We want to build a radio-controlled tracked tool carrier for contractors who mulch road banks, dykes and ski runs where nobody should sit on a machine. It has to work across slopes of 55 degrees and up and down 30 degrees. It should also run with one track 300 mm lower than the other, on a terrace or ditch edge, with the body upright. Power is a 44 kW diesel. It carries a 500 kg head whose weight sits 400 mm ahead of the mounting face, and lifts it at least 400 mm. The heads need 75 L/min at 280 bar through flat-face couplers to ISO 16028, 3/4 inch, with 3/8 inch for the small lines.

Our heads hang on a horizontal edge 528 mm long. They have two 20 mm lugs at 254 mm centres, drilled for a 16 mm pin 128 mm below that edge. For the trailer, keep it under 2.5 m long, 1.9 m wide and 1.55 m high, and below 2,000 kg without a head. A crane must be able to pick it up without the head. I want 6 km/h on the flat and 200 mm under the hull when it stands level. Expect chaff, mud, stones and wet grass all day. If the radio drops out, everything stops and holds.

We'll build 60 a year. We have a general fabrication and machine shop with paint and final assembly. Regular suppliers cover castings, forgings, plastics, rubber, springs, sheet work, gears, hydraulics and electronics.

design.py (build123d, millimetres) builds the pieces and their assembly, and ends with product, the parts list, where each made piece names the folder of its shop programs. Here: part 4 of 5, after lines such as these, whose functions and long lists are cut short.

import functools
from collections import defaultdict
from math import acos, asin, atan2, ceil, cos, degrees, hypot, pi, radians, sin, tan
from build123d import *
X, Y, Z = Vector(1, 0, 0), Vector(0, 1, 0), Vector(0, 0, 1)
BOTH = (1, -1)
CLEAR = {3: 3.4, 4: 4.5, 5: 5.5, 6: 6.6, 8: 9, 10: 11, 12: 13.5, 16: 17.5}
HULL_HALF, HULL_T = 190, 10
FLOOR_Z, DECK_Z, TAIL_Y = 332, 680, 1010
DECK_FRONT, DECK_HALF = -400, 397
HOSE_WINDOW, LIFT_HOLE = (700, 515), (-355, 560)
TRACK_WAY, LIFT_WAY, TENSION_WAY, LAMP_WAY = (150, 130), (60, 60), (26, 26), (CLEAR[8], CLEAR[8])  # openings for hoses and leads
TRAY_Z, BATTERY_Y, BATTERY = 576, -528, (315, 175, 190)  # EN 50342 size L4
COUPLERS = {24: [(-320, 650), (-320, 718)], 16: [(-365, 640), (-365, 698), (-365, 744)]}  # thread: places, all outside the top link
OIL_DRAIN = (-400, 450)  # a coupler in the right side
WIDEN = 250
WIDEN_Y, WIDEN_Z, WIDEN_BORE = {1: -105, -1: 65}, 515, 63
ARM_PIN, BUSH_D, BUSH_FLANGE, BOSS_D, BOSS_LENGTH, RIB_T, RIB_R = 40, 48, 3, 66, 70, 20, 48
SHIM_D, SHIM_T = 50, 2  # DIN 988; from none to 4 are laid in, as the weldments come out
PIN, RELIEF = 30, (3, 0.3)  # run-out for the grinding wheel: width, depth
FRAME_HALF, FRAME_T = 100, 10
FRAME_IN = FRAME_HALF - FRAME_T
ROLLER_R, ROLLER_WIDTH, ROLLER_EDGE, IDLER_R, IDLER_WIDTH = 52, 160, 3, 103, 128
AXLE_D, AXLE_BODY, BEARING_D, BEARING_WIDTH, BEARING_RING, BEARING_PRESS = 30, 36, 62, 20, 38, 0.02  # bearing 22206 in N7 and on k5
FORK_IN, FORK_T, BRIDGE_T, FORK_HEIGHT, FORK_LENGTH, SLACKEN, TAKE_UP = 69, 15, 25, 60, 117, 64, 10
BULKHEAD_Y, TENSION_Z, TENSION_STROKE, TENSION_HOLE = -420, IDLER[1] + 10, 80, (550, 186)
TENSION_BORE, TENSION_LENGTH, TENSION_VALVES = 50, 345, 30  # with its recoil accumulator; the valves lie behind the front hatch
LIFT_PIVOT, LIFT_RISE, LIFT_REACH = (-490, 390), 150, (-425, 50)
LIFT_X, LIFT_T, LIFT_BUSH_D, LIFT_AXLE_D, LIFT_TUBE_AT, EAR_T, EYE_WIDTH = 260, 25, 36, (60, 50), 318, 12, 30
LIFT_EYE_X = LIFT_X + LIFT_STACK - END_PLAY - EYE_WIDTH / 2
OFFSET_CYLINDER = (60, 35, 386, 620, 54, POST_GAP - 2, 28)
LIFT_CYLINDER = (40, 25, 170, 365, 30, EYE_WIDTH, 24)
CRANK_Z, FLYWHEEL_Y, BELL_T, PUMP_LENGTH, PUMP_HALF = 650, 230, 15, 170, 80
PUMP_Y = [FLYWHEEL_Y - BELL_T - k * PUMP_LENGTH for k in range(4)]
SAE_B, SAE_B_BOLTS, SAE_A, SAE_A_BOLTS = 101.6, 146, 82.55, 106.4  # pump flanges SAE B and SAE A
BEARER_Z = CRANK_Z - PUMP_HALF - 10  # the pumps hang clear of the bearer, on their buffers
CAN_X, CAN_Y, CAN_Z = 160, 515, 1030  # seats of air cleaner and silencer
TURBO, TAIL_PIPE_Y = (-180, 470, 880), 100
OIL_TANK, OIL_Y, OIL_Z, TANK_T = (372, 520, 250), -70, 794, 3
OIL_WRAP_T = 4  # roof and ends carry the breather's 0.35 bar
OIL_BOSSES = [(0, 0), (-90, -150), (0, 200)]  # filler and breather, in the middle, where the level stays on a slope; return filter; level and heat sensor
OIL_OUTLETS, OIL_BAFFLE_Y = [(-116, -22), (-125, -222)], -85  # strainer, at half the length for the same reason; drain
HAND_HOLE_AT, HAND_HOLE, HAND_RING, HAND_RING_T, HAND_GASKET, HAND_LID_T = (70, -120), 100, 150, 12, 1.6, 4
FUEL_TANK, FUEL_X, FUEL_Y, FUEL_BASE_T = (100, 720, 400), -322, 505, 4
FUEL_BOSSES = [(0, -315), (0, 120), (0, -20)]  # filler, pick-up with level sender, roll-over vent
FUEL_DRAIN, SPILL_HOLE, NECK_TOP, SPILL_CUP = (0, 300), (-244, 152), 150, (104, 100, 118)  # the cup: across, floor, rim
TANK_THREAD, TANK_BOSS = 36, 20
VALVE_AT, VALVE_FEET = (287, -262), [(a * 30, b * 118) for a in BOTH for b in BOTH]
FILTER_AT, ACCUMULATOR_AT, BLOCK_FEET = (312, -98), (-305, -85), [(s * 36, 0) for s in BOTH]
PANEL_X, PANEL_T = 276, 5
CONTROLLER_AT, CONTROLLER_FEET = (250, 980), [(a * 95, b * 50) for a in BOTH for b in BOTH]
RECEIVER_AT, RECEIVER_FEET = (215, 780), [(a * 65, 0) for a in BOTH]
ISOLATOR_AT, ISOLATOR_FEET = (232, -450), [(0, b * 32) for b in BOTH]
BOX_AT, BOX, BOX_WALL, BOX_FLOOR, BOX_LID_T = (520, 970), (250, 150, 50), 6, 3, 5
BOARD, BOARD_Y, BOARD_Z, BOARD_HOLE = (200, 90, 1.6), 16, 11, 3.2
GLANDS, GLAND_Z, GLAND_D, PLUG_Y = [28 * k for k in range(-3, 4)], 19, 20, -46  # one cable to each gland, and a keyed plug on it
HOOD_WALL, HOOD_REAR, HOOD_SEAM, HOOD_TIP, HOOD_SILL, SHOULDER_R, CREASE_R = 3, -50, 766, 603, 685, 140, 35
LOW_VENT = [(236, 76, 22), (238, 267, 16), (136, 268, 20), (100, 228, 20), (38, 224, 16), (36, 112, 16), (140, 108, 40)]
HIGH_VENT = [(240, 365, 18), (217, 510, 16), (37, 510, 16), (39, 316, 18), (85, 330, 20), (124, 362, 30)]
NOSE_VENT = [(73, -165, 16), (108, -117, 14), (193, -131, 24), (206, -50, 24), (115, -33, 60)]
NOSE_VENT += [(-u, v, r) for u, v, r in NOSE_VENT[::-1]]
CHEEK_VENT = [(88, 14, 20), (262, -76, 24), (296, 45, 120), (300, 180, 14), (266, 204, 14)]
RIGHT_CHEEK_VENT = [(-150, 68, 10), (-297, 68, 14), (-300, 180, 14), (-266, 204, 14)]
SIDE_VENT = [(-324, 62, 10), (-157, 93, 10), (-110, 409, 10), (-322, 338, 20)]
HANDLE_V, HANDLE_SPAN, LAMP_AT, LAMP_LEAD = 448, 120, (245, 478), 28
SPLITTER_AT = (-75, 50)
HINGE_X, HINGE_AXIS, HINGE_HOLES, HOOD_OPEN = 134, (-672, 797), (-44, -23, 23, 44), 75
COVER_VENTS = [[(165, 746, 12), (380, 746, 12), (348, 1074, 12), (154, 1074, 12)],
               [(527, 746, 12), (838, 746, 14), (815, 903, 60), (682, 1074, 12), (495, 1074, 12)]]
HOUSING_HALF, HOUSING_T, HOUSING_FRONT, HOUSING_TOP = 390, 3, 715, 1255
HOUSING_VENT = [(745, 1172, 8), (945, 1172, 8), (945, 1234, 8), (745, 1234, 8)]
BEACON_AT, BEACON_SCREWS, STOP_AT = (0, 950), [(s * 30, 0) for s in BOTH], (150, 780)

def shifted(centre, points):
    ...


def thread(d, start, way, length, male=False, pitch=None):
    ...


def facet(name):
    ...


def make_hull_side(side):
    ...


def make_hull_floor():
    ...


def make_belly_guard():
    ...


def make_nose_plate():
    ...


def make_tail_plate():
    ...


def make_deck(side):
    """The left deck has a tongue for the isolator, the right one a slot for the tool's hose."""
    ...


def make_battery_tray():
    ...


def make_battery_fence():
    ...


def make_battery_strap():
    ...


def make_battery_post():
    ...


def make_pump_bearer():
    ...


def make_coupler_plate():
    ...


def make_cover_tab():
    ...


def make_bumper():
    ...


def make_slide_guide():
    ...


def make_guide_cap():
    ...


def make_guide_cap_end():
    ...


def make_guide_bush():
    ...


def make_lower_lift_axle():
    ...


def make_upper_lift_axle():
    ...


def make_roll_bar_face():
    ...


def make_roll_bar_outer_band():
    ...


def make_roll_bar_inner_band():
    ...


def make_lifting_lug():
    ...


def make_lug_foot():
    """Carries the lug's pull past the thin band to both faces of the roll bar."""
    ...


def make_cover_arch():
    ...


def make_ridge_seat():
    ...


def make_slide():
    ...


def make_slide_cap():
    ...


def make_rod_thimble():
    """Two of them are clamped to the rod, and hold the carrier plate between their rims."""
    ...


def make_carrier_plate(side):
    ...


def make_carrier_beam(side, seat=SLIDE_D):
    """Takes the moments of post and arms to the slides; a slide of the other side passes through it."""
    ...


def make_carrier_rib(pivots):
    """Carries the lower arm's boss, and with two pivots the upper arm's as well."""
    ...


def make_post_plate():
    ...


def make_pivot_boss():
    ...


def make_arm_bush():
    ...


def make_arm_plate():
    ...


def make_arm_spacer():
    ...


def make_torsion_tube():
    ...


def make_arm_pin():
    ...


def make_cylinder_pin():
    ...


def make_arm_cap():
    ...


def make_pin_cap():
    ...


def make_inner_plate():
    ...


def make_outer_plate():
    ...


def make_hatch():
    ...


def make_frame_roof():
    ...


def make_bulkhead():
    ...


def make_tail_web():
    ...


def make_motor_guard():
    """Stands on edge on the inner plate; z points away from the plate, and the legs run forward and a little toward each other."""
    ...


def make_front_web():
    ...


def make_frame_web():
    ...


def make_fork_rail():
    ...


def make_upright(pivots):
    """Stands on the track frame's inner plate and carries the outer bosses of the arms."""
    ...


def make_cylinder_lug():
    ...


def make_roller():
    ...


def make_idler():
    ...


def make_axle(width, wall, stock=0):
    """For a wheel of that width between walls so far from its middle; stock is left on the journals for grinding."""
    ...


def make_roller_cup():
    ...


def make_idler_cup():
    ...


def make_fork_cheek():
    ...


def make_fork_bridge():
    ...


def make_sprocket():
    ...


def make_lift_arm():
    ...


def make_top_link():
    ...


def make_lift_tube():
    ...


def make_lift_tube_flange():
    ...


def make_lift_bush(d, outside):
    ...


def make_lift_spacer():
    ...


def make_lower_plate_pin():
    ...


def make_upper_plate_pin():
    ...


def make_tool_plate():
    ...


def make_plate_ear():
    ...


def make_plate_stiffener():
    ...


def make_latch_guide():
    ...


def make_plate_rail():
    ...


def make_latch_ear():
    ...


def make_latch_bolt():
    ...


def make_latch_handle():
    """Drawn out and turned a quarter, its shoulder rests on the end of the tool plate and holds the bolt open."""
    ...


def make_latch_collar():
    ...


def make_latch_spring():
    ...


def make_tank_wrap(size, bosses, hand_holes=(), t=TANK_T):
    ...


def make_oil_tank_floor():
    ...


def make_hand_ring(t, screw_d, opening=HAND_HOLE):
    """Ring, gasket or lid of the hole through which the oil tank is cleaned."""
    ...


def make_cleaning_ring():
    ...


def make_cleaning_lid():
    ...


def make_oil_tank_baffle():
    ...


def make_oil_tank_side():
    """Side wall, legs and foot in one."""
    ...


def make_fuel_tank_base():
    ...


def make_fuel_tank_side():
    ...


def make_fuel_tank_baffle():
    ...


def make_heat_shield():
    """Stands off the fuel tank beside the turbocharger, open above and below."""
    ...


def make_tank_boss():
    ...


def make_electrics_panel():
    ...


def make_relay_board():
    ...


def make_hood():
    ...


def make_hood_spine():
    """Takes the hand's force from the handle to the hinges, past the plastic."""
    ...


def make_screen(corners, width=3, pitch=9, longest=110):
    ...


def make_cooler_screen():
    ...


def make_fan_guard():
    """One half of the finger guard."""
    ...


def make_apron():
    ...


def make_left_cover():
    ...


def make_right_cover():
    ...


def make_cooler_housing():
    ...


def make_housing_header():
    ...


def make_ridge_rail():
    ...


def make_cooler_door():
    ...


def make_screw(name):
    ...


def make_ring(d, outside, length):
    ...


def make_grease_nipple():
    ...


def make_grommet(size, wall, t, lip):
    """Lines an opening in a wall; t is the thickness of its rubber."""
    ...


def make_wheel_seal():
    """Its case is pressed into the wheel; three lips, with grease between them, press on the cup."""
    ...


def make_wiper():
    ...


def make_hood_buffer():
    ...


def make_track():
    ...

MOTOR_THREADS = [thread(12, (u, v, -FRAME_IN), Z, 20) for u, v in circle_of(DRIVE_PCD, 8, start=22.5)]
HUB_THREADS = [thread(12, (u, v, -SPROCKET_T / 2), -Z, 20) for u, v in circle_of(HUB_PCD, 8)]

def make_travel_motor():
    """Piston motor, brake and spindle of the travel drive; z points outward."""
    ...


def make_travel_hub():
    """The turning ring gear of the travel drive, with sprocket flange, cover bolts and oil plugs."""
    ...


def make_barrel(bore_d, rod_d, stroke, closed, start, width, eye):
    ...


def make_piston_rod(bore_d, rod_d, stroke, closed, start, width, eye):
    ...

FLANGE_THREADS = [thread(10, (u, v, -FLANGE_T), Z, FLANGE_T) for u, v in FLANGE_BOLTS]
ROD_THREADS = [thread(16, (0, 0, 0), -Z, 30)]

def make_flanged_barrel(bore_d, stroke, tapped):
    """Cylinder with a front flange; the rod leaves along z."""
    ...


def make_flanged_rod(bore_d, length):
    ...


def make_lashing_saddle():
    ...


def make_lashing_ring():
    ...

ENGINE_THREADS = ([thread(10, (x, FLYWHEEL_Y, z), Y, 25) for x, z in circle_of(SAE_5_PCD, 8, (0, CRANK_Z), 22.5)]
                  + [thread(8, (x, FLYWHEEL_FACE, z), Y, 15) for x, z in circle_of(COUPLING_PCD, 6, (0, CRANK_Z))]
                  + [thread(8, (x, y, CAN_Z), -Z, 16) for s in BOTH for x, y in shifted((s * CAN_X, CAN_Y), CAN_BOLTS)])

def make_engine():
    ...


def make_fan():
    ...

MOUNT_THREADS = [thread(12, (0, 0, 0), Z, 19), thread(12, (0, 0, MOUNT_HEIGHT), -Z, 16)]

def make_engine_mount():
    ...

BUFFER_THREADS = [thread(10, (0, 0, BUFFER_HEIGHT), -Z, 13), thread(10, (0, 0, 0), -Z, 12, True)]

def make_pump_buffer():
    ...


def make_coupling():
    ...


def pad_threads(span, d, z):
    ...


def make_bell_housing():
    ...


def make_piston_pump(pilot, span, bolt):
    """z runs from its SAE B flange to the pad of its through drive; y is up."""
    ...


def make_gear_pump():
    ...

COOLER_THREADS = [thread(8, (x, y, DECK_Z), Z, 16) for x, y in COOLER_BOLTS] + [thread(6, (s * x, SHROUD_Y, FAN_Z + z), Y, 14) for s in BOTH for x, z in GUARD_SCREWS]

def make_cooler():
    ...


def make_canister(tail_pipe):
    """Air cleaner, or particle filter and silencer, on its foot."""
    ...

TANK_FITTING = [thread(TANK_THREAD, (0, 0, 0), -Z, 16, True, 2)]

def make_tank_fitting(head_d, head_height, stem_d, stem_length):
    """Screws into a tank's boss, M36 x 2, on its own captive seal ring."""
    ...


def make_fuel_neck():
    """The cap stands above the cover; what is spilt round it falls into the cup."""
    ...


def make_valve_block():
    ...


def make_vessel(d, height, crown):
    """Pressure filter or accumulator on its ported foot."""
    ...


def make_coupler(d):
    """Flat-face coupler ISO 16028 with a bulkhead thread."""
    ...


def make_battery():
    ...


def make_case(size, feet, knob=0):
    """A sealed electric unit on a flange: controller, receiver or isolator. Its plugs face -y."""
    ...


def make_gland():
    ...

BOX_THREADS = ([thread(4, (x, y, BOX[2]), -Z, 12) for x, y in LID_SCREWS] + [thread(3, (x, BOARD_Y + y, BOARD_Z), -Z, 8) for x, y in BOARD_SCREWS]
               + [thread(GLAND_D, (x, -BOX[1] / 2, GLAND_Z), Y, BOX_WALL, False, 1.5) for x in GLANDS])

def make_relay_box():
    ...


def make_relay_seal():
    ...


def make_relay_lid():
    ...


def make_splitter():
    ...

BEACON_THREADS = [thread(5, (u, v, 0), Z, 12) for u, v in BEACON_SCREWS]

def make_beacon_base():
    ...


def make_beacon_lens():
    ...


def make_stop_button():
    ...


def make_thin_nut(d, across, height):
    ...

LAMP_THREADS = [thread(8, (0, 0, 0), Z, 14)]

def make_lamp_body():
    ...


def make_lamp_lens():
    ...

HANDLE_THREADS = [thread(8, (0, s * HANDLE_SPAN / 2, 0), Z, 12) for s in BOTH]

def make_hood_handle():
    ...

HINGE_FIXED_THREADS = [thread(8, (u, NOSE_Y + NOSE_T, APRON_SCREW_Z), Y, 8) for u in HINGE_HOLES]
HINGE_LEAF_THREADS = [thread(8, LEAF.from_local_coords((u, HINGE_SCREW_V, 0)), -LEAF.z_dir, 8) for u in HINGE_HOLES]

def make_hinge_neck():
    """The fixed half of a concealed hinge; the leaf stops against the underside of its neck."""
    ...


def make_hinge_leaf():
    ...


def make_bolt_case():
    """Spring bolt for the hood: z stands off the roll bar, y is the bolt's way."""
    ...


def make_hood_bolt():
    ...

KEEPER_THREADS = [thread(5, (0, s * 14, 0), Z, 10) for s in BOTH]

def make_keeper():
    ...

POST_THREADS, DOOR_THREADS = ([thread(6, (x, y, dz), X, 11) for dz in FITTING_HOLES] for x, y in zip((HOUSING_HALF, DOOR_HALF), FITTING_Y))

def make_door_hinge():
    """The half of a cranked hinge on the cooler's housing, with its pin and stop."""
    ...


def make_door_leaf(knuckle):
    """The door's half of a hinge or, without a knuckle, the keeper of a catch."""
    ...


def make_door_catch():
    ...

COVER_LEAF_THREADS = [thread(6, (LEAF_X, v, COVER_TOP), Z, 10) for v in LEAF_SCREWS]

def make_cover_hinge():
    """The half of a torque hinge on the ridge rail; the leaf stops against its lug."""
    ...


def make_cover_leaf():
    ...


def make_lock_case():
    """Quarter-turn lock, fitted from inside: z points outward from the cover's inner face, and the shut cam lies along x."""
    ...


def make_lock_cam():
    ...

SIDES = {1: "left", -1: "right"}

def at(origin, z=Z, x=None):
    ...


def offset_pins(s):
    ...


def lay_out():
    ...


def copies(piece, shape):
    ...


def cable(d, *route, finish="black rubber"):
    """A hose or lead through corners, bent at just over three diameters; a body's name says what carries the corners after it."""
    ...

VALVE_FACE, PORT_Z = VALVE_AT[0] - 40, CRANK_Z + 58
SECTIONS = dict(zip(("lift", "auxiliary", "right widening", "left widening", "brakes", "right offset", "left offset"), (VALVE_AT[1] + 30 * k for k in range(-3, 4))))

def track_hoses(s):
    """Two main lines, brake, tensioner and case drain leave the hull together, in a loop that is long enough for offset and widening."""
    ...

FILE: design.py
def cylinder_hoses(s):
    side = SIDES[s]
    top, foot = offset_pins(s)
    offset_ram = at(top, foot - top, Y * s)
    lift_ram = at((s * LIFT_EYE_X, *LIFT_PIVOT), Vector(0, LIFT_REACH[0], LIFT_REACH[1] + LIFT_RISE), X)
    for e, z in ((1, 728), (-1, 760)):
        y, port = SECTIONS[f"{side} offset"], (offset_ram * Pos(s * e * 8, -54, OFFSET_CYLINDER[4] + 105)).position
        start = [(254, y + 14.5, z)] if s > 0 else [(VALVE_FACE, y, z), (160, y, z), (160, PUMP_Y[2], z), (-226, PUMP_Y[2], z)]
        yield cable(12, *start, (s * 226, port.Y, z), (s * 310, port.Y, z), f"{side} carrier", (s * 310, port.Y, 540), (port.X, port.Y, 540), f"{side} offset barrel", port)

        y, x, lane = SECTIONS[f"{side} widening"] + e * 7, -s * (105 + e * 13), 165 if s > 0 else 105 + e * 13
        under = BEARER_Z - 26
        across = [(x, y, under)] if s > 0 else []
        yield cable(12, (VALVE_FACE, y, z), (lane, y, z), (lane, y, under), *across, (x, -180, under), (x, -150, WIDEN_Z + 45), (x, WIDEN_Y[s] - 15, WIDEN_Z + 45))

        y, low, lane, port = SECTIONS["lift"] - s * 7, LIFT_HOLE[1] + e * 8, 138 + s * 16 + e * 8, (lift_ram * Pos(e * 7, 42, LIFT_CYLINDER[4] + 25)).position
        yield cable(12, (VALVE_FACE, y, z - 15), (lane, y, z - 15), (lane, y, low), (port.X, y, low), (port.X, -425, low - 50), f"{side} lift barrel", port + Vector(0, 75, -10), port)


def power_hoses():
    (lower, upper), (drain, *auxiliary), nipple = COUPLERS[24], COUPLERS[16], DECK_FRONT + 12
    gear_y, filter_z = PUMP_Y[3] - 62, OIL_Z + OIL_TANK[2] + 50
    outlet, oil_drain, inlet = shifted((0, OIL_Y), [*OIL_OUTLETS, OIL_BOSSES[1]])
    sender = Vector(FUEL_X, FUEL_Y + FUEL_BOSSES[1][1], 1122)
    yield cable(24, (-70, PUMP_Y[2] - 110, PORT_Z), (upper[0], PUMP_Y[2] - 110, 730), (upper[0], nipple, upper[1]))  # tool, flow and return
    yield cable(24, (-70, PUMP_Y[2] - 60, PORT_Z), (lower[0], PUMP_Y[2] - 60, 738), (lower[0], -345, lower[1]), (lower[0], nipple, lower[1]))
    yield cable(12, (-58, -262, 600), (-150, -262, 600), (-150, -366, 560), (-225, -366, 560), (-275, -295, 612), (drain[0], -295, 612), (drain[0], -355, drain[1]), (drain[0], nipple, drain[1]))
    for (x, z), level in zip(auxiliary, (765, 779)):
        yield cable(12, (VALVE_FACE, SECTIONS["auxiliary"] - 6, level - 16), (200, -346, level), (-150, -346, level), (-275, -346, z), (x, -346, z), (x, nipple, z))
    yield cable(26, (outlet[0] - 20, outlet[1], 738), (-160, -108, 672), (-156, -300, 676), (-50, gear_y, CRANK_Z + 28))  # suction, 1 m/s
    yield cable(34, (outlet[0] + 4, outlet[1], 725), (outlet[0] + 4, -118, 652), (-60, -262, CRANK_Z - 5))  # charge pump
    for y in PUMP_Y[1:3]:  # which feeds the travel pumps too
        yield cable(10, (-58, y - 36, 610), (-94, y - 36, 610), (-94, y + 36, 610), (-58, y + 36, 610))
        for s in BOTH:  # the cases drain one into the next, toward the engine
            top = CRANK_Z + PUMP_HALF
            yield cable(15, (s * 42, y - 50, top), (s * 42, y - 50, top + 50), (s * 42, y + 50, top + 50), (s * 42, y + 50, top))
    yield cable(16, (oil_drain[0], oil_drain[1] - 16, 745), (oil_drain[0], -390, 745), (-112, OIL_DRAIN[0] + 8, 560), (-112, *OIL_DRAIN), (22 - HULL_HALF, *OIL_DRAIN))
    yield cable(20, (58, PUMP_Y[0] - 85, 690), (222, PUMP_Y[0] - 85, 728), (222, 330, 765), (222, 720, 765), (290, 840, 800), (290, 925, 800))  # from the last case to the cooler
    yield cable(10, (VALVE_FACE, SECTIONS["lift"], 729), (175, SECTIONS["lift"], 729), (175, -300, 744), (175, -240, 744), (150, PUMP_Y[2], 744), (-245, PUMP_Y[2], 744), (ACCUMULATOR_AT[0] + 26, ACCUMULATOR_AT[1] - 12, 722))
    yield cable(12, (50, gear_y, CRANK_Z + 25), (95, gear_y, CRANK_Z + 25), (95, FILTER_AT[1], 690), (150, FILTER_AT[1], 715), (FILTER_AT[0] - 26, FILTER_AT[1], 715))
    yield cable(12, (FILTER_AT[0], FILTER_AT[1] - 26, 715), (FILTER_AT[0], SECTIONS["left offset"] + 14.5, 715))
    yield cable(20, (274, SECTIONS["left offset"] + 14.5, 762), (246, -80, 800), (246, 200, 800), (246, 300, 765), (250, 760, 765), (290, 850, 765), (290, 925, 765))  # return, through the cooler
    yield cable(24, (-290, 925, 1140), (-322, 722, 1125), (-366, 645, 1108), (-366, 160, 1108), (-290, 50, 1108), (-256, inlet[1], filter_z), (inlet[0] - 40, inlet[1], filter_z))
    yield cable(34, (70, 760, 1010), (310, 800, 1180), (310, 920, 1180))  # coolant
    yield cable(34, (140, 781, 720), (340, 800, 720), (340, 920, 720))
    yield cable(40, (CAN_X, CAN_Y - 145, CAN_Z + 60), (CAN_X, 228, CAN_Z + 60), (TURBO[0], 228, TURBO[2]), TURBO)  # intake
    yield cable(44, (-210, 515, 920), (-210, 505, 1000), (-186, 505, 1047), finish="stainless steel")  # exhaust bellows
    vent, cup = Vector(FUEL_X, FUEL_Y + FUEL_BOSSES[2][1] - 20, sender.Z), DECK_Z + FUEL_BASE_T + FUEL_TANK[2] + TANK_BOSS + SPILL_CUP[1] - 3
    yield cable(8, vent, (FUEL_X, 300, vent.Z), (-250, 226, vent.Z + 10), (-250, 226, cup))  # the tank breathes into the spill cup,
    yield cable(10, (*SPILL_HOLE, cup), (*SPILL_HOLE, DECK_Z - 40))  # which drains outside, under the deck
    for e in BOTH:  # fuel, feed and return
        yield cable(8, sender + Vector(13, 18, e * 4.5), (-250, 745 + e * 6, sender.Z + e * 4.5), (-240, 770 + e * 6, 1000), (-115, 770 + e * 6, 950))

def harness():
    def socket(k, level, *lane):
        """From a plug on the relay board down through its gland, and across to a lane."""
        x, y = PANEL_X + GLAND_Z, BOX_AT[0] + GLANDS[k]
        return [(x, y, BOX_AT[1] + BOARD_Y + PLUG_Y), *((u, y, level) for u in (x, *lane))]

    def plug(k, level, lane):
        """From the controller's plug through the panel."""
        y = CONTROLLER_AT[0] - 62 + 8 * k
        return [(297, y, CONTROLLER_AT[1] - 80), (297, y, level), (lane, y, level)]

    def stud(u, v, level):
        """From one of the isolator's studs upward."""
        x, y = ISOLATOR_AT[0] + u * 22, ISOLATOR_AT[1] + v * 18
        return [(x, y, DECK_Z + 40), (x, y, level)]

    post_y, post_z, red = BATTERY_Y + 60, TRAY_Z + BATTERY[2] - 2, "red rubber"
    yield cable(12, *stud(-1, -1, 803), (128, post_y, 803), (128, post_y, post_z), finish=red)
    yield cable(12, *stud(-1, 1, 915), (215, 200, 915), (175, 350, 915), (175, 350, 842), finish=red)  # starter and alternator
    yield cable(12, (-128, post_y, post_z), (-128, post_y, 860), (-215, -380, 860), (-215, 280, 790), (-110, 280, 790))  # earth
    yield cable(10, *socket(6, 830, 228), (228, -380, 830), *stud(1, 1, 830)[::-1])  # two cores of 4 mm2
    yield cable(5, *stud(1, -1, 822), (-128, post_y - 30, 822), (-128, post_y - 9, post_z - 8))  # their return, from the earth stud
    yield cable(6, *socket(5, 812, 200), (100, 576, 860))  # engine run
    yield cable(10, *socket(3, 800), (322, 460, 800), (297, 312, 800), (297, 312, CONTROLLER_AT[1] - 80))
    yield cable(7, *socket(2, 698), (297, 250, 698), (297, 250, RECEIVER_AT[1] - 55))
    yield cable(5, (303, 302, CONTROLLER_AT[1] - 80), (303, 302, 870), (335, 302, 840), (335, 235, 700), (297, 200, 700), (297, 200, RECEIVER_AT[1] - 55))  # CAN
    yield cable(6, *socket(1, 848, 345), (345, 740, 848), (330, 740, 1130), (*STOP_AT, 1170), (*STOP_AT, HOUSING_TOP - 40))
    yield cable(6, *socket(4, 838, 355), (355, 850, 838), (355, 850, 1230), (0, 850, 1230), (*BEACON_AT, 1230), (*BEACON_AT, HOUSING_TOP))
    for k, y in enumerate(SECTIONS.values()):
        lane = 226 + 5 * k
        yield cable(4, *plug(k, 874, lane), (lane, y, 874), (VALVE_AT[0], y, 874), (VALVE_AT[0], y, DECK_Z + 165))
    for k, y in enumerate(PUMP_Y[:3]):
        lane = 200 + 7 * k
        yield cable(6, *plug(7 + k, 855, lane), (lane, y - 85, 855), (lane, y - 85, CRANK_Z + 98), (75, y - 85, CRANK_Z + 98))
    sensor = Vector(OIL_BOSSES[2][0], OIL_Y + OIL_BOSSES[2][1], OIL_Z + OIL_TANK[2] + 50)
    sender = Vector(FUEL_X, FUEL_Y + FUEL_BOSSES[1][1], DECK_Z + FUEL_BASE_T + FUEL_TANK[2] + 50)
    yield cable(5, *plug(10, 862, 240), (240, 200, 1130), sensor + Z * 36, sensor)
    yield cable(5, *plug(11, 862, 250), (250, 260, 1160), (-280, 260, 1160), sender + Z * 25, sender)
    yield cable(5, *plug(12, 862, 190), (100, 360, 875))  # CAN to the engine
    on_top, (left, low), under = lambda *p: facet("top").from_local_coords(p), SPLITTER_AT, -HOOD_WALL - 7
    yield cable(6, *socket(0, 815, 255), (255, 120, 845), (250, -350, 845), (150, -390, 845), (75, -600, HINGE_AXIS[1]), (75, *HINGE_AXIS), "hood",  # it twists along the hinge's axis
                (left, *HINGE_AXIS), (left, -575, 955), on_top(left, low - 30, under), on_top(left, low - 12, under))
    for s in BOTH:
        u, v = s * LAMP_AT[0], LAMP_AT[1] + LAMP_LEAD
        yield cable(3.6, "hood", on_top(left + s * 20, low, under), on_top(left + s * 40, low, -18), on_top(s * 200, low, -18), on_top(u, v, -18), on_top(u, v, 14), on_top(u, LAMP_AT[1] + 12, 14))


def lay_cables():
    return [*(hose for s in BOTH for hose in (*track_hoses(s), *cylinder_hoses(s))), *power_hoses(), *harness()]


# ---------------------------------------------------------------- the product

S355, S235, SHEET = "structural steel S355", "mild steel S235", "steel DC01"
BLUE, WHITE, MESH, BLACK, ZINC = "#22384c paint", "#f1eee4 paint", "#23282f paint", "black paint", "zinc steel"
ENGINE = "four-cylinder turbo diesel engine 2.1 L 44 kW at 3000 rpm, with 12 V starter, alternator, control unit, sensors, fuel filter and reversing fan"
TRAVEL_DRIVE = "hydraulic travel drive: piston motor 22 cm3, two-stage planetary gearbox 20:1, spring-applied brake, face seal"
BEARING = "spherical roller bearing 22206, 30 x 62 x 20, 60 kN static"
OFFSET_RAM = "hydraulic cylinder 60/35 x 386 with counterbalance valve and spherical eyes"
LIFT_RAM = "hydraulic cylinder 40/25 x 170 with hose-burst valve and spherical eyes"
WIDENING_RAM = "flanged hydraulic cylinder 63/28 x 250 with lock valve"
TENSION_RAM = "track tensioner: flanged hydraulic cylinder 50/28 x 80 with gas recoil spring of 150 bar, check, relief and bleed valves"
COVER_HINGE, COVER_LOCK = "torque hinge 20 N m with stop, M6", "quarter-turn cam lock with detent, M22 x 1"
ENCLOSURE = "die-cast enclosure 250 x 150 x 55, IP67, with flanges, lid and seal, tapped for seven glands"


def made(folder, material, finish):
    return {"folder": folder, "material": material, "finish": finish}


def unit(name, finish, grams, material=S235, **more):
    return {"bought": name, "finish": finish, "material": material, "grams": grams, **more}


PIECES = {
    "Hull floor": made("hull_floor", S355, BLUE),
    "Left hull side": made("left_hull_side", S355, BLUE),
    "Right hull side": made("right_hull_side", S355, BLUE),
    "Nose plate": made("nose_plate", S355, BLUE),
    "Tail plate": made("tail_plate", S355, BLUE),
    "Left deck": made("left_deck", S355, BLUE),
    "Right deck": made("right_deck", S355, BLUE),
    "Battery tray": made("battery_tray", S355, BLUE),
    "Battery fence": made("battery_fence", S355, BLUE),
    "Battery strap": made("battery_strap", S355, BLUE),
    "Battery post": made("battery_post", S235, ZINC),
    "Pump bearer": made("pump_bearer", S355, BLUE),
    "Coupler plate": made("coupler_plate", S355, BLUE),
    "Cover tab": made("cover_tab", S355, BLUE),
    "Belly guard": made("belly_guard", S355, BLUE),
    "Bumper": made("bumper", S355, BLUE),
    "Slide guide": made("slide_guide", S355, BLUE),
    "Guide bush": made("guide_bush", "phosphor bronze", "bronze"),
    "Guide cap": made("guide_cap", S235, BLUE),
    "Guide cap end": made("guide_cap_end", S235, BLUE),
    "Lower lift axle": made("lower_lift_axle", "alloy steel 42CrMo4", BLUE),
    "Upper lift axle": made("upper_lift_axle", "alloy steel 42CrMo4", BLUE),
    "Roll bar face": made("roll_bar_face", S355, BLUE),
    "Roll bar outer band": made("roll_bar_outer_band", S355, BLUE),
    "Roll bar inner band": made("roll_bar_inner_band", S355, BLUE),
    "Lifting lug": made("lifting_lug", S355, BLUE),
    "Lug foot": made("lug_foot", S355, BLUE),
    "Cover arch": made("cover_arch", S355, BLUE),
    "Ridge seat": made("ridge_seat", S355, BLUE),
    "Slide": made("slide", S355, "chrome"),
    "Left carrier plate": made("left_carrier_plate", S355, BLUE),
    "Right carrier plate": made("right_carrier_plate", S355, BLUE),
    "Slide cap": made("slide_cap", S355, BLUE),
    "Rod thimble": made("rod_thimble", "steel C45", ZINC),
    "Left carrier beam": made("left_carrier_beam", S355, BLUE),
    "Right carrier beam": made("right_carrier_beam", S355, BLUE),
    "Front carrier rib": made("front_carrier_rib", S355, BLUE),
    "Rear carrier rib": made("rear_carrier_rib", S355, BLUE),
    "Post plate": made("post_plate", S355, BLUE),
    "Pivot boss": made("pivot_boss", S355, BLUE),
    "Arm bush": made("arm_bush", "phosphor bronze", "bronze"),
    "Arm plate": made("arm_plate", S355, BLUE),
    "Arm spacer": made("arm_spacer", S355, BLUE),
    "Torsion tube": made("torsion_tube", S355, BLUE),
    "Arm pin": made("arm_pin", "alloy steel 42CrMo4", ZINC),
    "Cylinder pin": made("cylinder_pin", "alloy steel 42CrMo4", ZINC),
    "Arm cap": made("arm_cap", S355, BLUE),
    "Pin cap": made("pin_cap", S355, BLUE),
    "Inner plate": made("inner_plate", S355, BLUE),
    "Outer plate": made("outer_plate", S355, BLUE),
    "Hatch": made("hatch", SHEET, BLUE),
    "Frame roof": made("frame_roof", S355, BLUE),
    "Bulkhead": made("bulkhead", S355, BLUE),
    "Frame web": made("frame_web", S355, BLUE),
    "Front web": made("front_web", S355, BLUE),
    "Tail web": made("tail_web", S355, BLUE),
    "Motor guard": made("motor_guard", S355, BLUE),
    "Fork rail": made("fork_rail", S355, BLUE),
    "Front upright": made("front_upright", S355, BLUE),
    "Rear upright": made("rear_upright", S355, BLUE),
    "Cylinder lug": made("cylinder_lug", S355, BLUE),
    "Roller": made("roller", "ductile iron", "black paint"),
    "Idler": made("idler", "ductile iron", "black paint"),
    "Roller axle": made("roller_axle", "steel C45", "steel"),
    "Idler axle": made("idler_axle", "steel C45", "steel"),
    "Roller cup": made("roller_cup", "steel C45", BLUE),
    "Idler cup": made("idler_cup", "steel C45", BLUE),
    "Fork cheek": made("fork_cheek", S355, BLUE),
    "Fork bridge": made("fork_bridge", S355, BLUE),
    "Sprocket": made("sprocket", "wear steel 450 HB", BLUE),
    "Lift arm": made("lift_arm", S355, BLUE),
    "Top link": made("top_link", S355, BLUE),
    "Lift tube": made("lift_tube", S355, BLUE),
    "Lift tube flange": made("lift_tube_flange", S355, BLUE),
    "Lift bush": made("lift_bush", "phosphor bronze", "bronze"),
    "Lift root bush": made("lift_root_bush", "phosphor bronze", "bronze"),
    "Lift spacer": made("lift_spacer", "phosphor bronze", "bronze"),
    "Lower plate pin": made("lower_plate_pin", "alloy steel 42CrMo4", ZINC),
    "Upper plate pin": made("upper_plate_pin", "alloy steel 42CrMo4", ZINC),
    "Tool plate": made("tool_plate", S355, BLUE),
    "Plate ear": made("plate_ear", S355, BLUE),
    "Plate stiffener": made("plate_stiffener", S355, BLUE),
    "Plate rail": made("plate_rail", S355, BLUE),
    "Latch ear": made("latch_ear", S355, BLUE),
    "Latch guide": made("latch_guide", S355, ZINC),
    "Latch bolt": made("latch_bolt", S355, ZINC),
    "Latch handle": made("latch_handle", S355, ZINC),
    "Latch collar": made("latch_collar", "free-cutting steel 11SMnPb30", ZINC),
    "Latch spring": made("latch_spring", "stainless steel 304", "stainless steel"),
    "Oil tank floor": made("oil_tank_floor", S235, BLUE),
    "Oil tank wrap": made("oil_tank_wrap", S235, BLUE),
    "Oil tank side": made("oil_tank_side", S235, BLUE),
    "Oil tank baffle": made("oil_tank_baffle", S235, BLUE),
    "Cleaning ring": made("cleaning_ring", S235, BLUE),
    "Cleaning lid": made("cleaning_lid", S235, BLUE),
    "Fuel tank base": made("fuel_tank_base", S235, BLUE),
    "Fuel tank wrap": made("fuel_tank_wrap", S235, BLUE),
    "Fuel tank side": made("fuel_tank_side", S235, BLUE),
    "Fuel tank baffle": made("fuel_tank_baffle", S235, BLUE),
    "Heat shield": made("heat_shield", S235, BLUE),
    "Tank boss": made("tank_boss", S235, BLUE),
    "Electrics panel": made("electrics_panel", S235, BLUE),
    "Relay board": made("relay_board", "FR4", "green"),
    "Hood": made("hood", "ASA", "#f1eee4 plastic"),
    "Hood spine": made("hood_spine", S355, MESH),
    "Nose screen": made("nose_screen", SHEET, MESH),
    "Lower top screen": made("lower_top_screen", SHEET, MESH),
    "Upper top screen": made("upper_top_screen", SHEET, MESH),
    "Cheek screen": made("cheek_screen", SHEET, MESH),
    "Right cheek screen": made("right_cheek_screen", SHEET, MESH),
    "Side screen": made("side_screen", SHEET, MESH),
    "Front cover screen": made("front_cover_screen", SHEET, MESH),
    "Rear cover screen": made("rear_cover_screen", SHEET, MESH),
    "Housing screen": made("housing_screen", SHEET, MESH),
    "Cooler screen": made("cooler_screen", SHEET, MESH),
    "Fan guard": made("fan_guard", SHEET, MESH),
    "Apron": made("apron", SHEET, WHITE),
    "Left cover": made("left_cover", SHEET, WHITE),
    "Right cover": made("right_cover", SHEET, WHITE),
    "Cooler housing": made("cooler_housing", S235, BLUE),
    "Housing header": made("housing_header", S235, BLUE),
    "Ridge rail": made("ridge_rail", S355, BLUE),
    "Cooler door": made("cooler_door", SHEET, WHITE),
    "Rubber track": unit("rubber track 250 x 72 x 52, steel cord, high lugs", "black rubber", 85000, "rubber"),
    "Travel motor": unit(TRAVEL_DRIVE, BLUE, 20000, "cast iron", threads=MOTOR_THREADS),
    "Travel gear hub": unit(TRAVEL_DRIVE, BLUE, 16000, threads=HUB_THREADS),
    "Offset cylinder barrel": unit(OFFSET_RAM, BLUE, 8500),
    "Offset cylinder rod": unit(OFFSET_RAM, "chrome", 5000),
    "Lift cylinder barrel": unit(LIFT_RAM, BLUE, 2600),
    "Lift cylinder rod": unit(LIFT_RAM, "chrome", 1600),
    "Widening cylinder barrel": unit(WIDENING_RAM, BLACK, 4900),
    "Widening cylinder rod": unit(WIDENING_RAM, "chrome", 2000, threads=ROD_THREADS),
    "Tension cylinder barrel": unit(TENSION_RAM, BLACK, 4800, threads=FLANGE_THREADS),
    "Tension cylinder rod": unit(TENSION_RAM, "chrome", 900, threads=ROD_THREADS),
    "Bearing inner ring": unit(BEARING, "steel", 65, "bearing steel 100Cr6"),
    "Bearing outer ring": unit(BEARING, "steel", 225, "bearing steel 100Cr6"),
    "Wheel seal": unit("radial shaft seal with three lips, for mud, steel-cased, 40 x 62 x 10", "black rubber", 35, "rubber NBR"),
    "Grease nipple": unit("grease nipple DIN 71412 A, M6", ZINC, 3, threads=[thread(6, (0, 0, 0), -Z, 5.5, True)]),
    "Wiper": unit("metal-cased rod wiper 90 x 100 x 7", "black plastic", 45, "TPU"),
    "Arm shim": unit("shim ring DIN 988, 40 x 50 x 2", "steel", 11, "spring steel"),
    "Track grommet": unit("rubber edge guard for 10 plate, 490 long", "black rubber", 50, "rubber NBR"),
    "Lift grommet": unit("rubber grommet 60 x 10", "black rubber", 20, "rubber NBR"),
    "Tension grommet": unit("rubber grommet 26 x 10", "black rubber", 9, "rubber NBR"),
    "Spill grommet": unit("rubber grommet 26 x 10", "black rubber", 9, "rubber NBR"),
    "Lamp grommet": unit("rubber grommet 9 x 3", "black rubber", 1, "rubber NBR"),
    "Lashing saddle": unit("weld-on lashing point 4 t", BLUE, 200),
    "Lashing ring": unit("weld-on lashing point 4 t", "#e8502a paint", 280),
    "Engine": unit(ENGINE, "dark grey paint", 205000, "cast iron", threads=ENGINE_THREADS),
    "Fan": unit(ENGINE, "black plastic", 4000, "PA6"),
    "Engine mount": unit("captive rubber-metal engine mount 60 x 40, M12", BLACK, 450, threads=MOUNT_THREADS),
    "Pump buffer": unit("rubber-metal buffer 40 x 40, M10 stud and socket", BLACK, 105, threads=BUFFER_THREADS),
    "Coupling": unit("flexible flywheel coupling SAE 6.5, 13-tooth splined hub", "black plastic", 2200),
    "Bell housing": unit("pump mounting flange SAE 5 to SAE B", BLACK, 12000, "cast iron", threads=pad_threads(SAE_B_BOLTS, 12, BELL_T)),
    "Travel pump": unit("closed-circuit variable piston pump 21 cm3 320 bar, 12 V proportional control", BLACK, 19000, "cast iron", threads=pad_threads(SAE_B_BOLTS, 12, PUMP_LENGTH)),
    "Tool pump": unit("closed-circuit variable piston pump 30 cm3 350 bar, 85 L/min, 12 V proportional control, with charge pump 11 cm3", BLACK, 21000, "cast iron", threads=pad_threads(SAE_A_BOLTS, 10, PUMP_LENGTH)),
    "Gear pump": unit("hydraulic gear pump 5.5 cm3 200 bar, SAE A", "aluminium", 3000, "aluminium 6061-T6"),
    "Cooler": unit("combined water and oil cooler with shroud and rubber feet", BLACK, 32000, "aluminium 3003-H14", threads=COOLER_THREADS),
    "Air cleaner": unit("dry air cleaner with bands and foot", "black plastic", 2500, "PP"),
    "Silencer": unit("diesel particle filter and silencer with insulating jacket, bands and foot", "stainless steel", 16000, "stainless steel 304"),
    "Filler cap": unit("filler cap with strainer and pressurising breather 0.35 bar, M36 x 2", "black plastic", 150, "PA6", threads=TANK_FITTING),
    "Fuel neck": unit("cranked fuel filler neck with spill cup and sealed cap with vacuum valve, swivel union M36 x 2", "black plastic", 300, "PA6", threads=TANK_FITTING),
    "Return filter": unit("tank-top return filter M36 x 2", "aluminium", 1100, "aluminium A380", threads=TANK_FITTING),
    "Oil sensor": unit("oil level and temperature sensor 12 V, M36 x 2", "brass", 300, "brass C360", threads=TANK_FITTING),
    "Suction strainer": unit("suction strainer with elbow M36 x 2", ZINC, 500, threads=TANK_FITTING),
    "Drain elbow": unit("hose elbow M36 x 2", ZINC, 250, threads=TANK_FITTING),
    "Drain plug": unit("drain plug M36 x 2 with seal ring", ZINC, 200, threads=TANK_FITTING),
    "Roll-over valve": unit("fuel tank vent with float and roll-over valve, M36 x 2", "black plastic", 80, "acetal (POM)", threads=TANK_FITTING),
    "Cleaning gasket": unit("flange gasket 100 x 150 x 2", "black rubber", 25, "rubber NBR"),
    "Fuel sender": unit("fuel pick-up with level sensor 12 V, M36 x 2", "aluminium", 400, "aluminium 6061-T6", threads=TANK_FITTING),
    "Valve block": unit("hydraulic valve block, seven solenoid sections 12 V 18 W, relief valve 200 bar, reducing valves 30 and 65 bar, lock and float valves for the lift", "steel", 15000),
    "Pressure filter": unit("hydraulic pressure filter 250 bar", BLACK, 2800),
    "Accumulator": unit("hydraulic piston accumulator 0.5 L, gas-filled, for the lift's suspension", BLACK, 3400),
    "Tool coupler": unit("flat-face coupler ISO 16028, 3/4 inch, with dust cap", "blackened steel", 400, threads=[thread(24, (0, 0, 0), -Z, 10, True, 1.5)]),
    "Small coupler": unit("flat-face coupler ISO 16028, 3/8 inch, with dust cap", "blackened steel", 170, threads=[thread(16, (0, 0, 0), -Z, 10, True, 1.5)]),
    "Battery": unit("lead-acid starter battery 12 V 85 Ah, L4", "black plastic", 21000, "PP"),
    "Controller": unit("mobile hydraulics controller 12 V, CAN, with inclinometer, IP67", "aluminium", 1000, "aluminium A380"),
    "Radio receiver": unit("radio receiver 2.4 GHz 12 V, CAN, with two monitored stop contacts and aerial, IP67", "yellow plastic", 450, "PA6"),
    "Isolator": unit("battery isolator switch 12 V 250 A with fuses 250 A and 20 A", "black plastic", 300, "PA6"),
    "Relay box": unit(ENCLOSURE, "grey paint", 1050, "aluminium A380", threads=BOX_THREADS),
    "Relay lid": unit(ENCLOSURE, "grey paint", 290, "aluminium A380"),
    "Relay seal": unit(ENCLOSURE, "black rubber", 4, "silicone"),
    "Lamp splitter": unit("keyed two-pole Y connector, IP67", "black plastic", 15, "PA6"),
    "Beacon base": unit("amber LED beacon 12 V 9 W", "black plastic", 220, "PC", threads=BEACON_THREADS),
    "Beacon lens": unit("amber LED beacon 12 V 9 W", "#f06a10 plastic", 90, "PC"),
    "Stop button": unit("emergency stop button 22 mm, latching, two positive-opening contacts, 12 V, IP67", "red plastic", 50, "PA6", threads=[thread(22, (0, 0, 0), -Z, 14, True, 1)]),
    "Stop button nut": unit("panel nut M22 x 1", "black plastic", 3, "PA6", threads=[thread(22, (0, 0, 0), Z, 6, False, 1)]),
    "Lamp body": unit("LED work lamp bar 12 V 18 W", BLACK, 330, "aluminium A380", threads=LAMP_THREADS),
    "Lamp lens": unit("LED work lamp bar 12 V 18 W", "white plastic", 10, "PC"),
    "Hood handle": unit("bridge handle 120, M8 brass inserts", "black plastic", 70, "PA6", threads=HANDLE_THREADS),
    "Hinge neck": unit("concealed gooseneck torque hinge 16 N m with stop", BLACK, 450, threads=HINGE_FIXED_THREADS),
    "Hinge leaf": unit("concealed gooseneck torque hinge 16 N m with stop", BLACK, 190, threads=HINGE_LEAF_THREADS),
    "Hood bolt case": unit("spring bolt 8 mm with detent", BLACK, 170),
    "Hood bolt": unit("spring bolt 8 mm with detent", ZINC, 40),
    "Hood keeper": unit("keeper for an 8 mm bolt", BLACK, 70, threads=KEEPER_THREADS),
    "Door hinge": unit("cranked torque hinge 8 N m with stop, M6", ZINC, 280, "zinc", threads=POST_THREADS),
    "Door leaf": unit("cranked torque hinge 8 N m with stop, M6", ZINC, 150, "zinc", threads=DOOR_THREADS),
    "Door catch": unit("adjustable toggle catch with keeper, 1 kN, M6", ZINC, 350, "zinc", threads=POST_THREADS),
    "Door keeper": unit("adjustable toggle catch with keeper, 1 kN, M6", ZINC, 110, "zinc", threads=DOOR_THREADS),
    "Cover hinge": unit(COVER_HINGE, "stainless steel", 130, "stainless steel 304"),
    "Cover leaf": unit(COVER_HINGE, "stainless steel", 150, "stainless steel 304", threads=COVER_LEAF_THREADS),
    "Lock case": unit(COVER_LOCK, WHITE, 35, "zinc", threads=[thread(22, (0, 0, 0), Z, 8, True, 1)]),
    "Lock cam": unit(COVER_LOCK, ZINC, 22),
    "Lock nut": unit("panel nut M22 x 1", WHITE, 8, "zinc", threads=[thread(22, (0, 0, 0), Z, 5, False, 1)]),
    "Bolt M12x20": {"bought": "ISO4017 M12x20"},
    "Bolt M12x25": {"bought": "ISO4017 M12x25"},
    "Bolt M12x30": {"bought": "ISO4017 M12x30"},
    "Bolt M12x40": {"bought": "ISO4017 M12x40"},
    "Bolt M16x45": {"bought": "ISO4017 M16x45"},
    "Bolt M10x20": {"bought": "ISO4017 M10x20"},
    "Bolt M8x12": {"bought": "ISO4017 M8x12"},
    "Bolt M8x16": {"bought": "ISO4017 M8x16"},
    "Cap screw M3x6": {"bought": "ISO4762 M3x6"},
    "Cap screw M4x12": {"bought": "ISO4762 M4x12"},
    "Cap screw M6x16": {"bought": "ISO4762 M6x16"},
    "Cap screw M8x20": {"bought": "ISO4762 M8x20"},
    "Cap screw M8x200": {"bought": "ISO4762 M8x200"},
    "Cap screw M10x25": {"bought": "ISO4762 M10x25"},
    "Cap screw M10x35": {"bought": "ISO4762 M10x35"},
    "Cap screw M12x25": {"bought": "ISO4762 M12x25"},
    "Cap screw M12x35": {"bought": "ISO4762 M12x35"},
    "Cap screw M16x50": {"bought": "ISO4762 M16x50"},
    "Button screw M5x10": {"bought": "ISO7380 M5x10"},
    "Button screw M6x10": {"bought": "ISO7380 M6x10"},
    "Button screw M6x12": {"bought": "ISO7380 M6x12"},
    "Button screw M8x16": {"bought": "ISO7380 M8x16"},
    "Button screw M8x22": {"bought": "ISO7380 M8x22"},
    "Apron screw": {"bought": "ISO4762 M8x16", "finish": "blackened steel"},
    "Countersunk screw M12x40": {"bought": "ISO10642 M12x40"},
    "Countersunk screw M8x16": {"bought": "ISO10642 M8x16"},
    "Set screw M6x8": {"bought": "ISO4026 M6x8"},
    "Washer M8": {"bought": "ISO7089 M8"},
    "Washer M12": {"bought": "ISO7089 M12"},
    "Hood buffer": {"bought": "FOOT 20x5"},
    "Cable gland": unit("cable gland M20 x 1.5 with seal ring, IP68, for 6 to 10", "black plastic", 10, "PA6", threads=[thread(GLAND_D, (0, 0, 0), -Z, 8, True, 1.5)]),
}

if __name__ == "__main__":
    order = lay_out()
    assembly = Compound(children=[
        *copies("Hull floor", make_hull_floor()),  # Hull floor
        *copies("Left hull side", make_hull_side(1)),  # Left hull side
        *copies("Right hull side", make_hull_side(-1)),  # Right hull side
        *copies("Nose plate", make_nose_plate()),  # Nose plate
        *copies("Tail plate", make_tail_plate()),  # Tail plate
        *copies("Left deck", make_deck(1)),  # Left deck
        *copies("Right deck", make_deck(-1)),  # Right deck
        *copies("Battery tray", make_battery_tray()),  # Battery tray
        *copies("Battery fence", make_battery_fence()),  # Battery fence
        *copies("Battery strap", make_battery_strap()),  # Battery strap
        *copies("Battery post", make_battery_post()),  # Battery post
        *copies("Pump bearer", make_pump_bearer()),  # Pump bearer
        *copies("Coupler plate", make_coupler_plate()),  # Coupler plate
        *copies("Cover tab", make_cover_tab()),  # Cover tab
        *copies("Belly guard", make_belly_guard()),  # Belly guard
        *copies("Bumper", make_bumper()),  # Bumper
        *copies("Slide guide", make_slide_guide()),  # Slide guide
        *copies("Guide bush", make_guide_bush()),  # Guide bush
        *copies("Guide cap", make_guide_cap()),  # Guide cap
        *copies("Guide cap end", make_guide_cap_end()),  # Guide cap end
        *copies("Lower lift axle", make_lower_lift_axle()),  # Lower lift axle
        *copies("Upper lift axle", make_upper_lift_axle()),  # Upper lift axle
        *copies("Roll bar face", make_roll_bar_face()),  # Roll bar face
        *copies("Roll bar outer band", make_roll_bar_outer_band()),  # Roll bar outer band
        *copies("Roll bar inner band", make_roll_bar_inner_band()),  # Roll bar inner band
        *copies("Lifting lug", make_lifting_lug()),  # Lifting lug
        *copies("Lug foot", make_lug_foot()),  # Lug foot
        *copies("Cover arch", make_cover_arch()),  # Cover arch
        *copies("Ridge seat", make_ridge_seat()),  # Ridge seat
        *copies("Slide", make_slide()),  # Slide
        *copies("Left carrier plate", make_carrier_plate(1)),  # Left carrier plate
        *copies("Right carrier plate", make_carrier_plate(-1)),  # Right carrier plate
        *copies("Slide cap", make_slide_cap()),  # Slide cap
        *copies("Rod thimble", make_rod_thimble()),  # Rod thimble
        *copies("Left carrier beam", make_carrier_beam(1)),  # Left carrier beam
        *copies("Right carrier beam", make_carrier_beam(-1)),  # Right carrier beam
        *copies("Front carrier rib", make_carrier_rib(1)),  # Front carrier rib
        *copies("Rear carrier rib", make_carrier_rib(2)),  # Rear carrier rib
        *copies("Post plate", make_post_plate()),  # Post plate
        *copies("Pivot boss", make_pivot_boss()),  # Pivot boss
        *copies("Arm bush", make_arm_bush()),  # Arm bush
        *copies("Arm plate", make_arm_plate()),  # Arm plate
        *copies("Arm spacer", make_arm_spacer()),  # Arm spacer
        *copies("Torsion tube", make_torsion_tube()),  # Torsion tube
        *copies("Arm pin", make_arm_pin()),  # Arm pin
        *copies("Cylinder pin", make_cylinder_pin()),  # Cylinder pin
        *copies("Arm cap", make_arm_cap()),  # Arm cap
        *copies("Pin cap", make_pin_cap()),  # Pin cap
        *copies("Inner plate", make_inner_plate()),  # Inner plate
        *copies("Outer plate", make_outer_plate()),  # Outer plate
        *copies("Hatch", make_hatch()),  # Hatch
        *copies("Frame roof", make_frame_roof()),  # Frame roof
        *copies("Bulkhead", make_bulkhead()),  # Bulkhead
        *copies("Frame web", make_frame_web()),  # Frame web
        *copies("Front web", make_front_web()),  # Front web
        *copies("Tail web", make_tail_web()),  # Tail web
        *copies("Motor guard", make_motor_guard()),  # Motor guard
        *copies("Fork rail", make_fork_rail()),  # Fork rail
        *copies("Front upright", make_upright(1)),  # Front upright
        *copies("Rear upright", make_upright(2)),  # Rear upright
        *copies("Cylinder lug", make_cylinder_lug()),  # Cylinder lug
        *copies("Roller", make_roller()),  # Roller
        *copies("Idler", make_idler()),  # Idler
        *copies("Roller axle", make_axle(ROLLER_WIDTH, FRAME_IN)),  # Roller axle
        *copies("Idler axle", make_axle(IDLER_WIDTH, FORK_IN)),  # Idler axle
        *copies("Roller cup", make_roller_cup()),  # Roller cup
        *copies("Idler cup", make_idler_cup()),  # Idler cup
        *copies("Fork cheek", make_fork_cheek()),  # Fork cheek
        *copies("Fork bridge", make_fork_bridge()),  # Fork bridge
        *copies("Sprocket", make_sprocket()),  # Sprocket
        *copies("Lift arm", make_lift_arm()),  # Lift arm
        *copies("Top link", make_top_link()),  # Top link
        *copies("Lift tube", make_lift_tube()),  # Lift tube
        *copies("Lift tube flange", make_lift_tube_flange()),  # Lift tube flange
        *copies("Lift bush", make_lift_bush(PIN, LIFT_BUSH_D)),  # Lift bush
        *copies("Lift root bush", make_lift_bush(ARM_PIN, BUSH_D)),  # Lift root bush
        *copies("Lift spacer", make_lift_spacer()),  # Lift spacer
        *copies("Lower plate pin", make_lower_plate_pin()),  # Lower plate pin
        *copies("Upper plate pin", make_upper_plate_pin()),  # Upper plate pin
        *copies("Tool plate", make_tool_plate()),  # Tool plate
        *copies("Plate ear", make_plate_ear()),  # Plate ear
        *copies("Plate stiffener", make_plate_stiffener()),  # Plate stiffener
        *copies("Plate rail", make_plate_rail()),  # Plate rail
        *copies("Latch ear", make_latch_ear()),  # Latch ear
        *copies("Latch guide", make_latch_guide()),  # Latch guide
        *copies("Latch bolt", make_latch_bolt()),  # Latch bolt
        *copies("Latch handle", make_latch_handle()),  # Latch handle
        *copies("Latch collar", make_latch_collar()),  # Latch collar
        *copies("Latch spring", make_latch_spring()),  # Latch spring
        *copies("Oil tank floor", make_oil_tank_floor()),  # Oil tank floor
        *copies("Oil tank wrap", make_tank_wrap(OIL_TANK, OIL_BOSSES, [HAND_HOLE_AT], OIL_WRAP_T)),  # Oil tank wrap
        *copies("Oil tank side", make_oil_tank_side()),  # Oil tank side
        *copies("Oil tank baffle", make_oil_tank_baffle()),  # Oil tank baffle
        *copies("Cleaning ring", make_cleaning_ring()),  # Cleaning ring
        *copies("Cleaning lid", make_cleaning_lid()),  # Cleaning lid
        *copies("Fuel tank base", make_fuel_tank_base()),  # Fuel tank base
        *copies("Fuel tank wrap", make_tank_wrap(FUEL_TANK, FUEL_BOSSES)),  # Fuel tank wrap
        *copies("Fuel tank side", make_fuel_tank_side()),  # Fuel tank side
        *copies("Fuel tank baffle", make_fuel_tank_baffle()),  # Fuel tank baffle
        *copies("Heat shield", make_heat_shield()),  # Heat shield
        *copies("Tank boss", make_tank_boss()),  # Tank boss
        *copies("Electrics panel", make_electrics_panel()),  # Electrics panel
        *copies("Relay board", make_relay_board()),  # Relay board
        *copies("Hood", make_hood()),  # Hood
        *copies("Hood spine", make_hood_spine()),  # Hood spine
        *copies("Nose screen", make_screen(NOSE_VENT)),  # Nose screen
        *copies("Lower top screen", make_screen(LOW_VENT)),  # Lower top screen
        *copies("Upper top screen", make_screen(HIGH_VENT)),  # Upper top screen
        *copies("Cheek screen", make_screen(CHEEK_VENT)),  # Cheek screen
        *copies("Right cheek screen", make_screen(RIGHT_CHEEK_VENT)),  # Right cheek screen
        *copies("Side screen", make_screen(SIDE_VENT)),  # Side screen
        *copies("Front cover screen", make_screen(COVER_VENTS[0])),  # Front cover screen
        *copies("Rear cover screen", make_screen(COVER_VENTS[1])),  # Rear cover screen
        *copies("Housing screen", make_screen(HOUSING_VENT)),  # Housing screen
        *copies("Cooler screen", make_cooler_screen()),  # Cooler screen
        *copies("Fan guard", make_fan_guard()),  # Fan guard
        *copies("Apron", make_apron()),  # Apron
        *copies("Left cover", make_left_cover()),  # Left cover
        *copies("Right cover", make_right_cover()),  # Right cover
        *copies("Cooler housing", make_cooler_housing()),  # Cooler housing
        *copies("Housing header", make_housing_header()),  # Housing header
        *copies("Ridge rail", make_ridge_rail()),  # Ridge rail
        *copies("Cooler door", make_cooler_door()),  # Cooler door
        *copies("Rubber track", make_track()),  # Rubber track
        *copies("Travel motor", make_travel_motor()),  # Travel motor
        *copies("Travel gear hub", make_travel_hub()),  # Travel gear hub
        *copies("Offset cylinder barrel", make_barrel(*OFFSET_CYLINDER)),  # Offset cylinder barrel
        *copies("Offset cylinder rod", make_piston_rod(*OFFSET_CYLINDER)),  # Offset cylinder rod
        *copies("Lift cylinder barrel", make_barrel(*LIFT_CYLINDER)),  # Lift cylinder barrel
        *copies("Lift cylinder rod", make_piston_rod(*LIFT_CYLINDER)),  # Lift cylinder rod
        *copies("Widening cylinder barrel", make_flanged_barrel(WIDEN_BORE, WIDEN, False)),  # Widening cylinder barrel
        *copies("Widening cylinder rod", make_flanged_rod(WIDEN_BORE, WIDEN + 61)),  # Widening cylinder rod
        *copies("Tension cylinder barrel", make_flanged_barrel(TENSION_BORE, TENSION_STROKE, True)),  # Tension cylinder barrel
        *copies("Tension cylinder rod", make_flanged_rod(TENSION_BORE, TENSION_STROKE + 65)),  # Tension cylinder rod
        *copies("Bearing inner ring", make_ring(AXLE_D, BEARING_RING, BEARING_WIDTH)),  # Bearing inner ring
        *copies("Bearing outer ring", make_ring(BEARING_RING + 0.1, BEARING_D, BEARING_WIDTH)),  # Bearing outer ring
        *copies("Wheel seal", make_wheel_seal()),  # Wheel seal
        *copies("Grease nipple", make_grease_nipple()),  # Grease nipple
        *copies("Wiper", make_wiper()),  # Wiper
        *copies("Arm shim", make_ring(ARM_PIN + 0.1, SHIM_D, SHIM_T)),  # Arm shim
        *copies("Track grommet", make_grommet(TRACK_WAY, HULL_T, 5, 2.5)),  # Track grommet
        *copies("Lift grommet", make_grommet(LIFT_WAY, HULL_T, 5, 2.5)),  # Lift grommet
        *copies("Tension grommet", make_grommet(TENSION_WAY, FRAME_T, 7, 1.6)),  # Tension grommet
        *copies("Spill grommet", make_grommet(TENSION_WAY, HULL_T, 7, 1.6)),  # Spill grommet
        *copies("Lamp grommet", make_grommet(LAMP_WAY, HOOD_WALL, 2.6, 0.7)),  # Lamp grommet
        *copies("Lashing saddle", make_lashing_saddle()),  # Lashing saddle
        *copies("Lashing ring", make_lashing_ring()),  # Lashing ring
        *copies("Engine", make_engine()),  # Engine
        *copies("Fan", make_fan()),  # Fan
        *copies("Engine mount", make_engine_mount()),  # Engine mount
        *copies("Pump buffer", make_pump_buffer()),  # Pump buffer
        *copies("Coupling", make_coupling()),  # Coupling
        *copies("Bell housing", make_bell_housing()),  # Bell housing
        *copies("Travel pump", make_piston_pump(SAE_B, SAE_B_BOLTS, 12)),  # Travel pump
        *copies("Tool pump", make_piston_pump(SAE_A, SAE_A_BOLTS, 10)),  # Tool pump
        *copies("Gear pump", make_gear_pump()),  # Gear pump
        *copies("Cooler", make_cooler()),  # Cooler
        *copies("Air cleaner", make_canister(False)),  # Air cleaner
        *copies("Silencer", make_canister(True)),  # Silencer
        *copies("Filler cap", make_tank_fitting(70, 40, 30, 70)),  # Filler cap
        *copies("Fuel neck", make_fuel_neck()),  # Fuel neck
        *copies("Return filter", make_tank_fitting(80, 56, 32, 190)),  # Return filter
        *copies("Oil sensor", make_tank_fitting(40, 30, 12, 200)),  # Oil sensor
        *copies("Suction strainer", make_tank_fitting(44, 45, 32, 90)),  # Suction strainer
        *copies("Drain elbow", make_tank_fitting(32, 35, 30, 17)),  # Drain elbow
        *copies("Drain plug", make_tank_fitting(30, 15, 30, 17)),  # Drain plug
        *copies("Roll-over valve", make_tank_fitting(40, 30, 30, 45)),  # Roll-over valve
        *copies("Cleaning gasket", make_hand_ring(HAND_GASKET, CLEAR[6])),  # Cleaning gasket
        *copies("Fuel sender", make_tank_fitting(44, 30, 20, 405)),  # Fuel sender
        *copies("Valve block", make_valve_block()),  # Valve block
        *copies("Pressure filter", make_vessel(56, 200, 10)),  # Pressure filter
        *copies("Accumulator", make_vessel(56, 330, 26)),  # Accumulator
        *copies("Tool coupler", make_coupler(24)),  # Tool coupler
        *copies("Small coupler", make_coupler(16)),  # Small coupler
        *copies("Battery", make_battery()),  # Battery
        *copies("Controller", make_case((170, 130, 42), CONTROLLER_FEET)),  # Controller
        *copies("Radio receiver", make_case((110, 80, 45), RECEIVER_FEET)),  # Radio receiver
        *copies("Isolator", make_case((60, 48, 40), ISOLATOR_FEET, 40)),  # Isolator
        *copies("Relay box", make_relay_box()),  # Relay box
        *copies("Relay lid", make_relay_lid()),  # Relay lid
        *copies("Relay seal", make_relay_seal()),  # Relay seal
        *copies("Lamp splitter", make_splitter()),  # Lamp splitter
        *copies("Beacon base", make_beacon_base()),  # Beacon base

        *copies("Beacon lens", make_beacon_lens()),  # Beacon lens
        *copies("Stop button", make_stop_button()),  # Stop button
        *copies("Stop button nut", make_thin_nut(22, 28, 6)),  # Stop button nut
        *copies("Lamp body", make_lamp_body()),  # Lamp body
        *copies("Lamp lens", make_lamp_lens()),  # Lamp lens
        *copies("Hood handle", make_hood_handle()),  # Hood handle
        *copies("Hinge neck", make_hinge_neck()),  # Hinge neck
        *copies("Hinge leaf", make_hinge_leaf()),  # Hinge leaf
        *copies("Hood bolt case", make_bolt_case()),  # Hood bolt case
        *copies("Hood bolt", make_hood_bolt()),  # Hood bolt
        *copies("Hood keeper", make_keeper()),  # Hood keeper
        *copies("Door hinge", make_door_hinge()),  # Door hinge
        *copies("Door leaf", make_door_leaf(True)),  # Door leaf
        *copies("Door catch", make_door_catch()),  # Door catch
        *copies("Door keeper", make_door_leaf(False)),  # Door keeper
        *copies("Cover hinge", make_cover_hinge()),  # Cover hinge
        *copies("Cover leaf", make_cover_leaf()),  # Cover leaf
        *copies("Lock case", make_lock_case()),  # Lock case
        *copies("Lock cam", make_lock_cam()),  # Lock cam
        *copies("Lock nut", make_thin_nut(22, 27, 5)),  # Lock nut
        *copies("Bolt M12x20", make_screw("ISO4017 M12x20")),  # Bolt M12x20
        *copies("Bolt M12x25", make_screw("ISO4017 M12x25")),  # Bolt M12x25
        *copies("Bolt M12x30", make_screw("ISO4017 M12x30")),  # Bolt M12x30
        *copies("Bolt M12x40", make_screw("ISO4017 M12x40")),  # Bolt M12x40
        *copies("Bolt M16x45", make_screw("ISO4017 M16x45")),  # Bolt M16x45
        *copies("Bolt M10x20", make_screw("ISO4017 M10x20")),  # Bolt M10x20
        *copies("Bolt M8x12", make_screw("ISO4017 M8x12")),  # Bolt M8x12
        *copies("Bolt M8x16", make_screw("ISO4017 M8x16")),  # Bolt M8x16
        *copies("Cap screw M3x6", make_screw("ISO4762 M3x6")),  # Cap screw M3x6
        *copies("Cap screw M4x12", make_screw("ISO4762 M4x12")),  # Cap screw M4x12
        *copies("Cap screw M6x16", make_screw("ISO4762 M6x16")),  # Cap screw M6x16
        *copies("Cap screw M8x20", make_screw("ISO4762 M8x20")),  # Cap screw M8x20
        *copies("Cap screw M8x200", make_screw("ISO4762 M8x200")),  # Cap screw M8x200
        *copies("Cap screw M10x25", make_screw("ISO4762 M10x25")),  # Cap screw M10x25
        *copies("Cap screw M10x35", make_screw("ISO4762 M10x35")),  # Cap screw M10x35
        *copies("Cap screw M12x25", make_screw("ISO4762 M12x25")),  # Cap screw M12x25
        *copies("Cap screw M12x35", make_screw("ISO4762 M12x35")),  # Cap screw M12x35
        *copies("Cap screw M16x50", make_screw("ISO4762 M16x50")),  # Cap screw M16x50
        *copies("Button screw M5x10", make_screw("ISO7380 M5x10")),  # Button screw M5x10
        *copies("Button screw M6x10", make_screw("ISO7380 M6x10")),  # Button screw M6x10
        *copies("Button screw M6x12", make_screw("ISO7380 M6x12")),  # Button screw M6x12
        *copies("Button screw M8x16", make_screw("ISO7380 M8x16")),  # Button screw M8x16
        *copies("Button screw M8x22", make_screw("ISO7380 M8x22")),  # Button screw M8x22
        *copies("Apron screw", make_screw("ISO4762 M8x16")),  # Apron screw
        *copies("Countersunk screw M12x40", make_screw("ISO10642 M12x40")),  # Countersunk screw M12x40
        *copies("Countersunk screw M8x16", make_screw("ISO10642 M8x16")),  # Countersunk screw M8x16
        *copies("Set screw M6x8", make_screw("ISO4026 M6x8")),  # Set screw M6x8
        *copies("Washer M8", make_ring(8.4, 16, 1.6)),  # Washer M8
        *copies("Washer M12", make_ring(13, 24, 2.5)),  # Washer M12
        *copies("Hood buffer", make_hood_buffer()),  # Hood buffer
        *copies("Cable gland", make_gland()),  # Cable gland
    ])
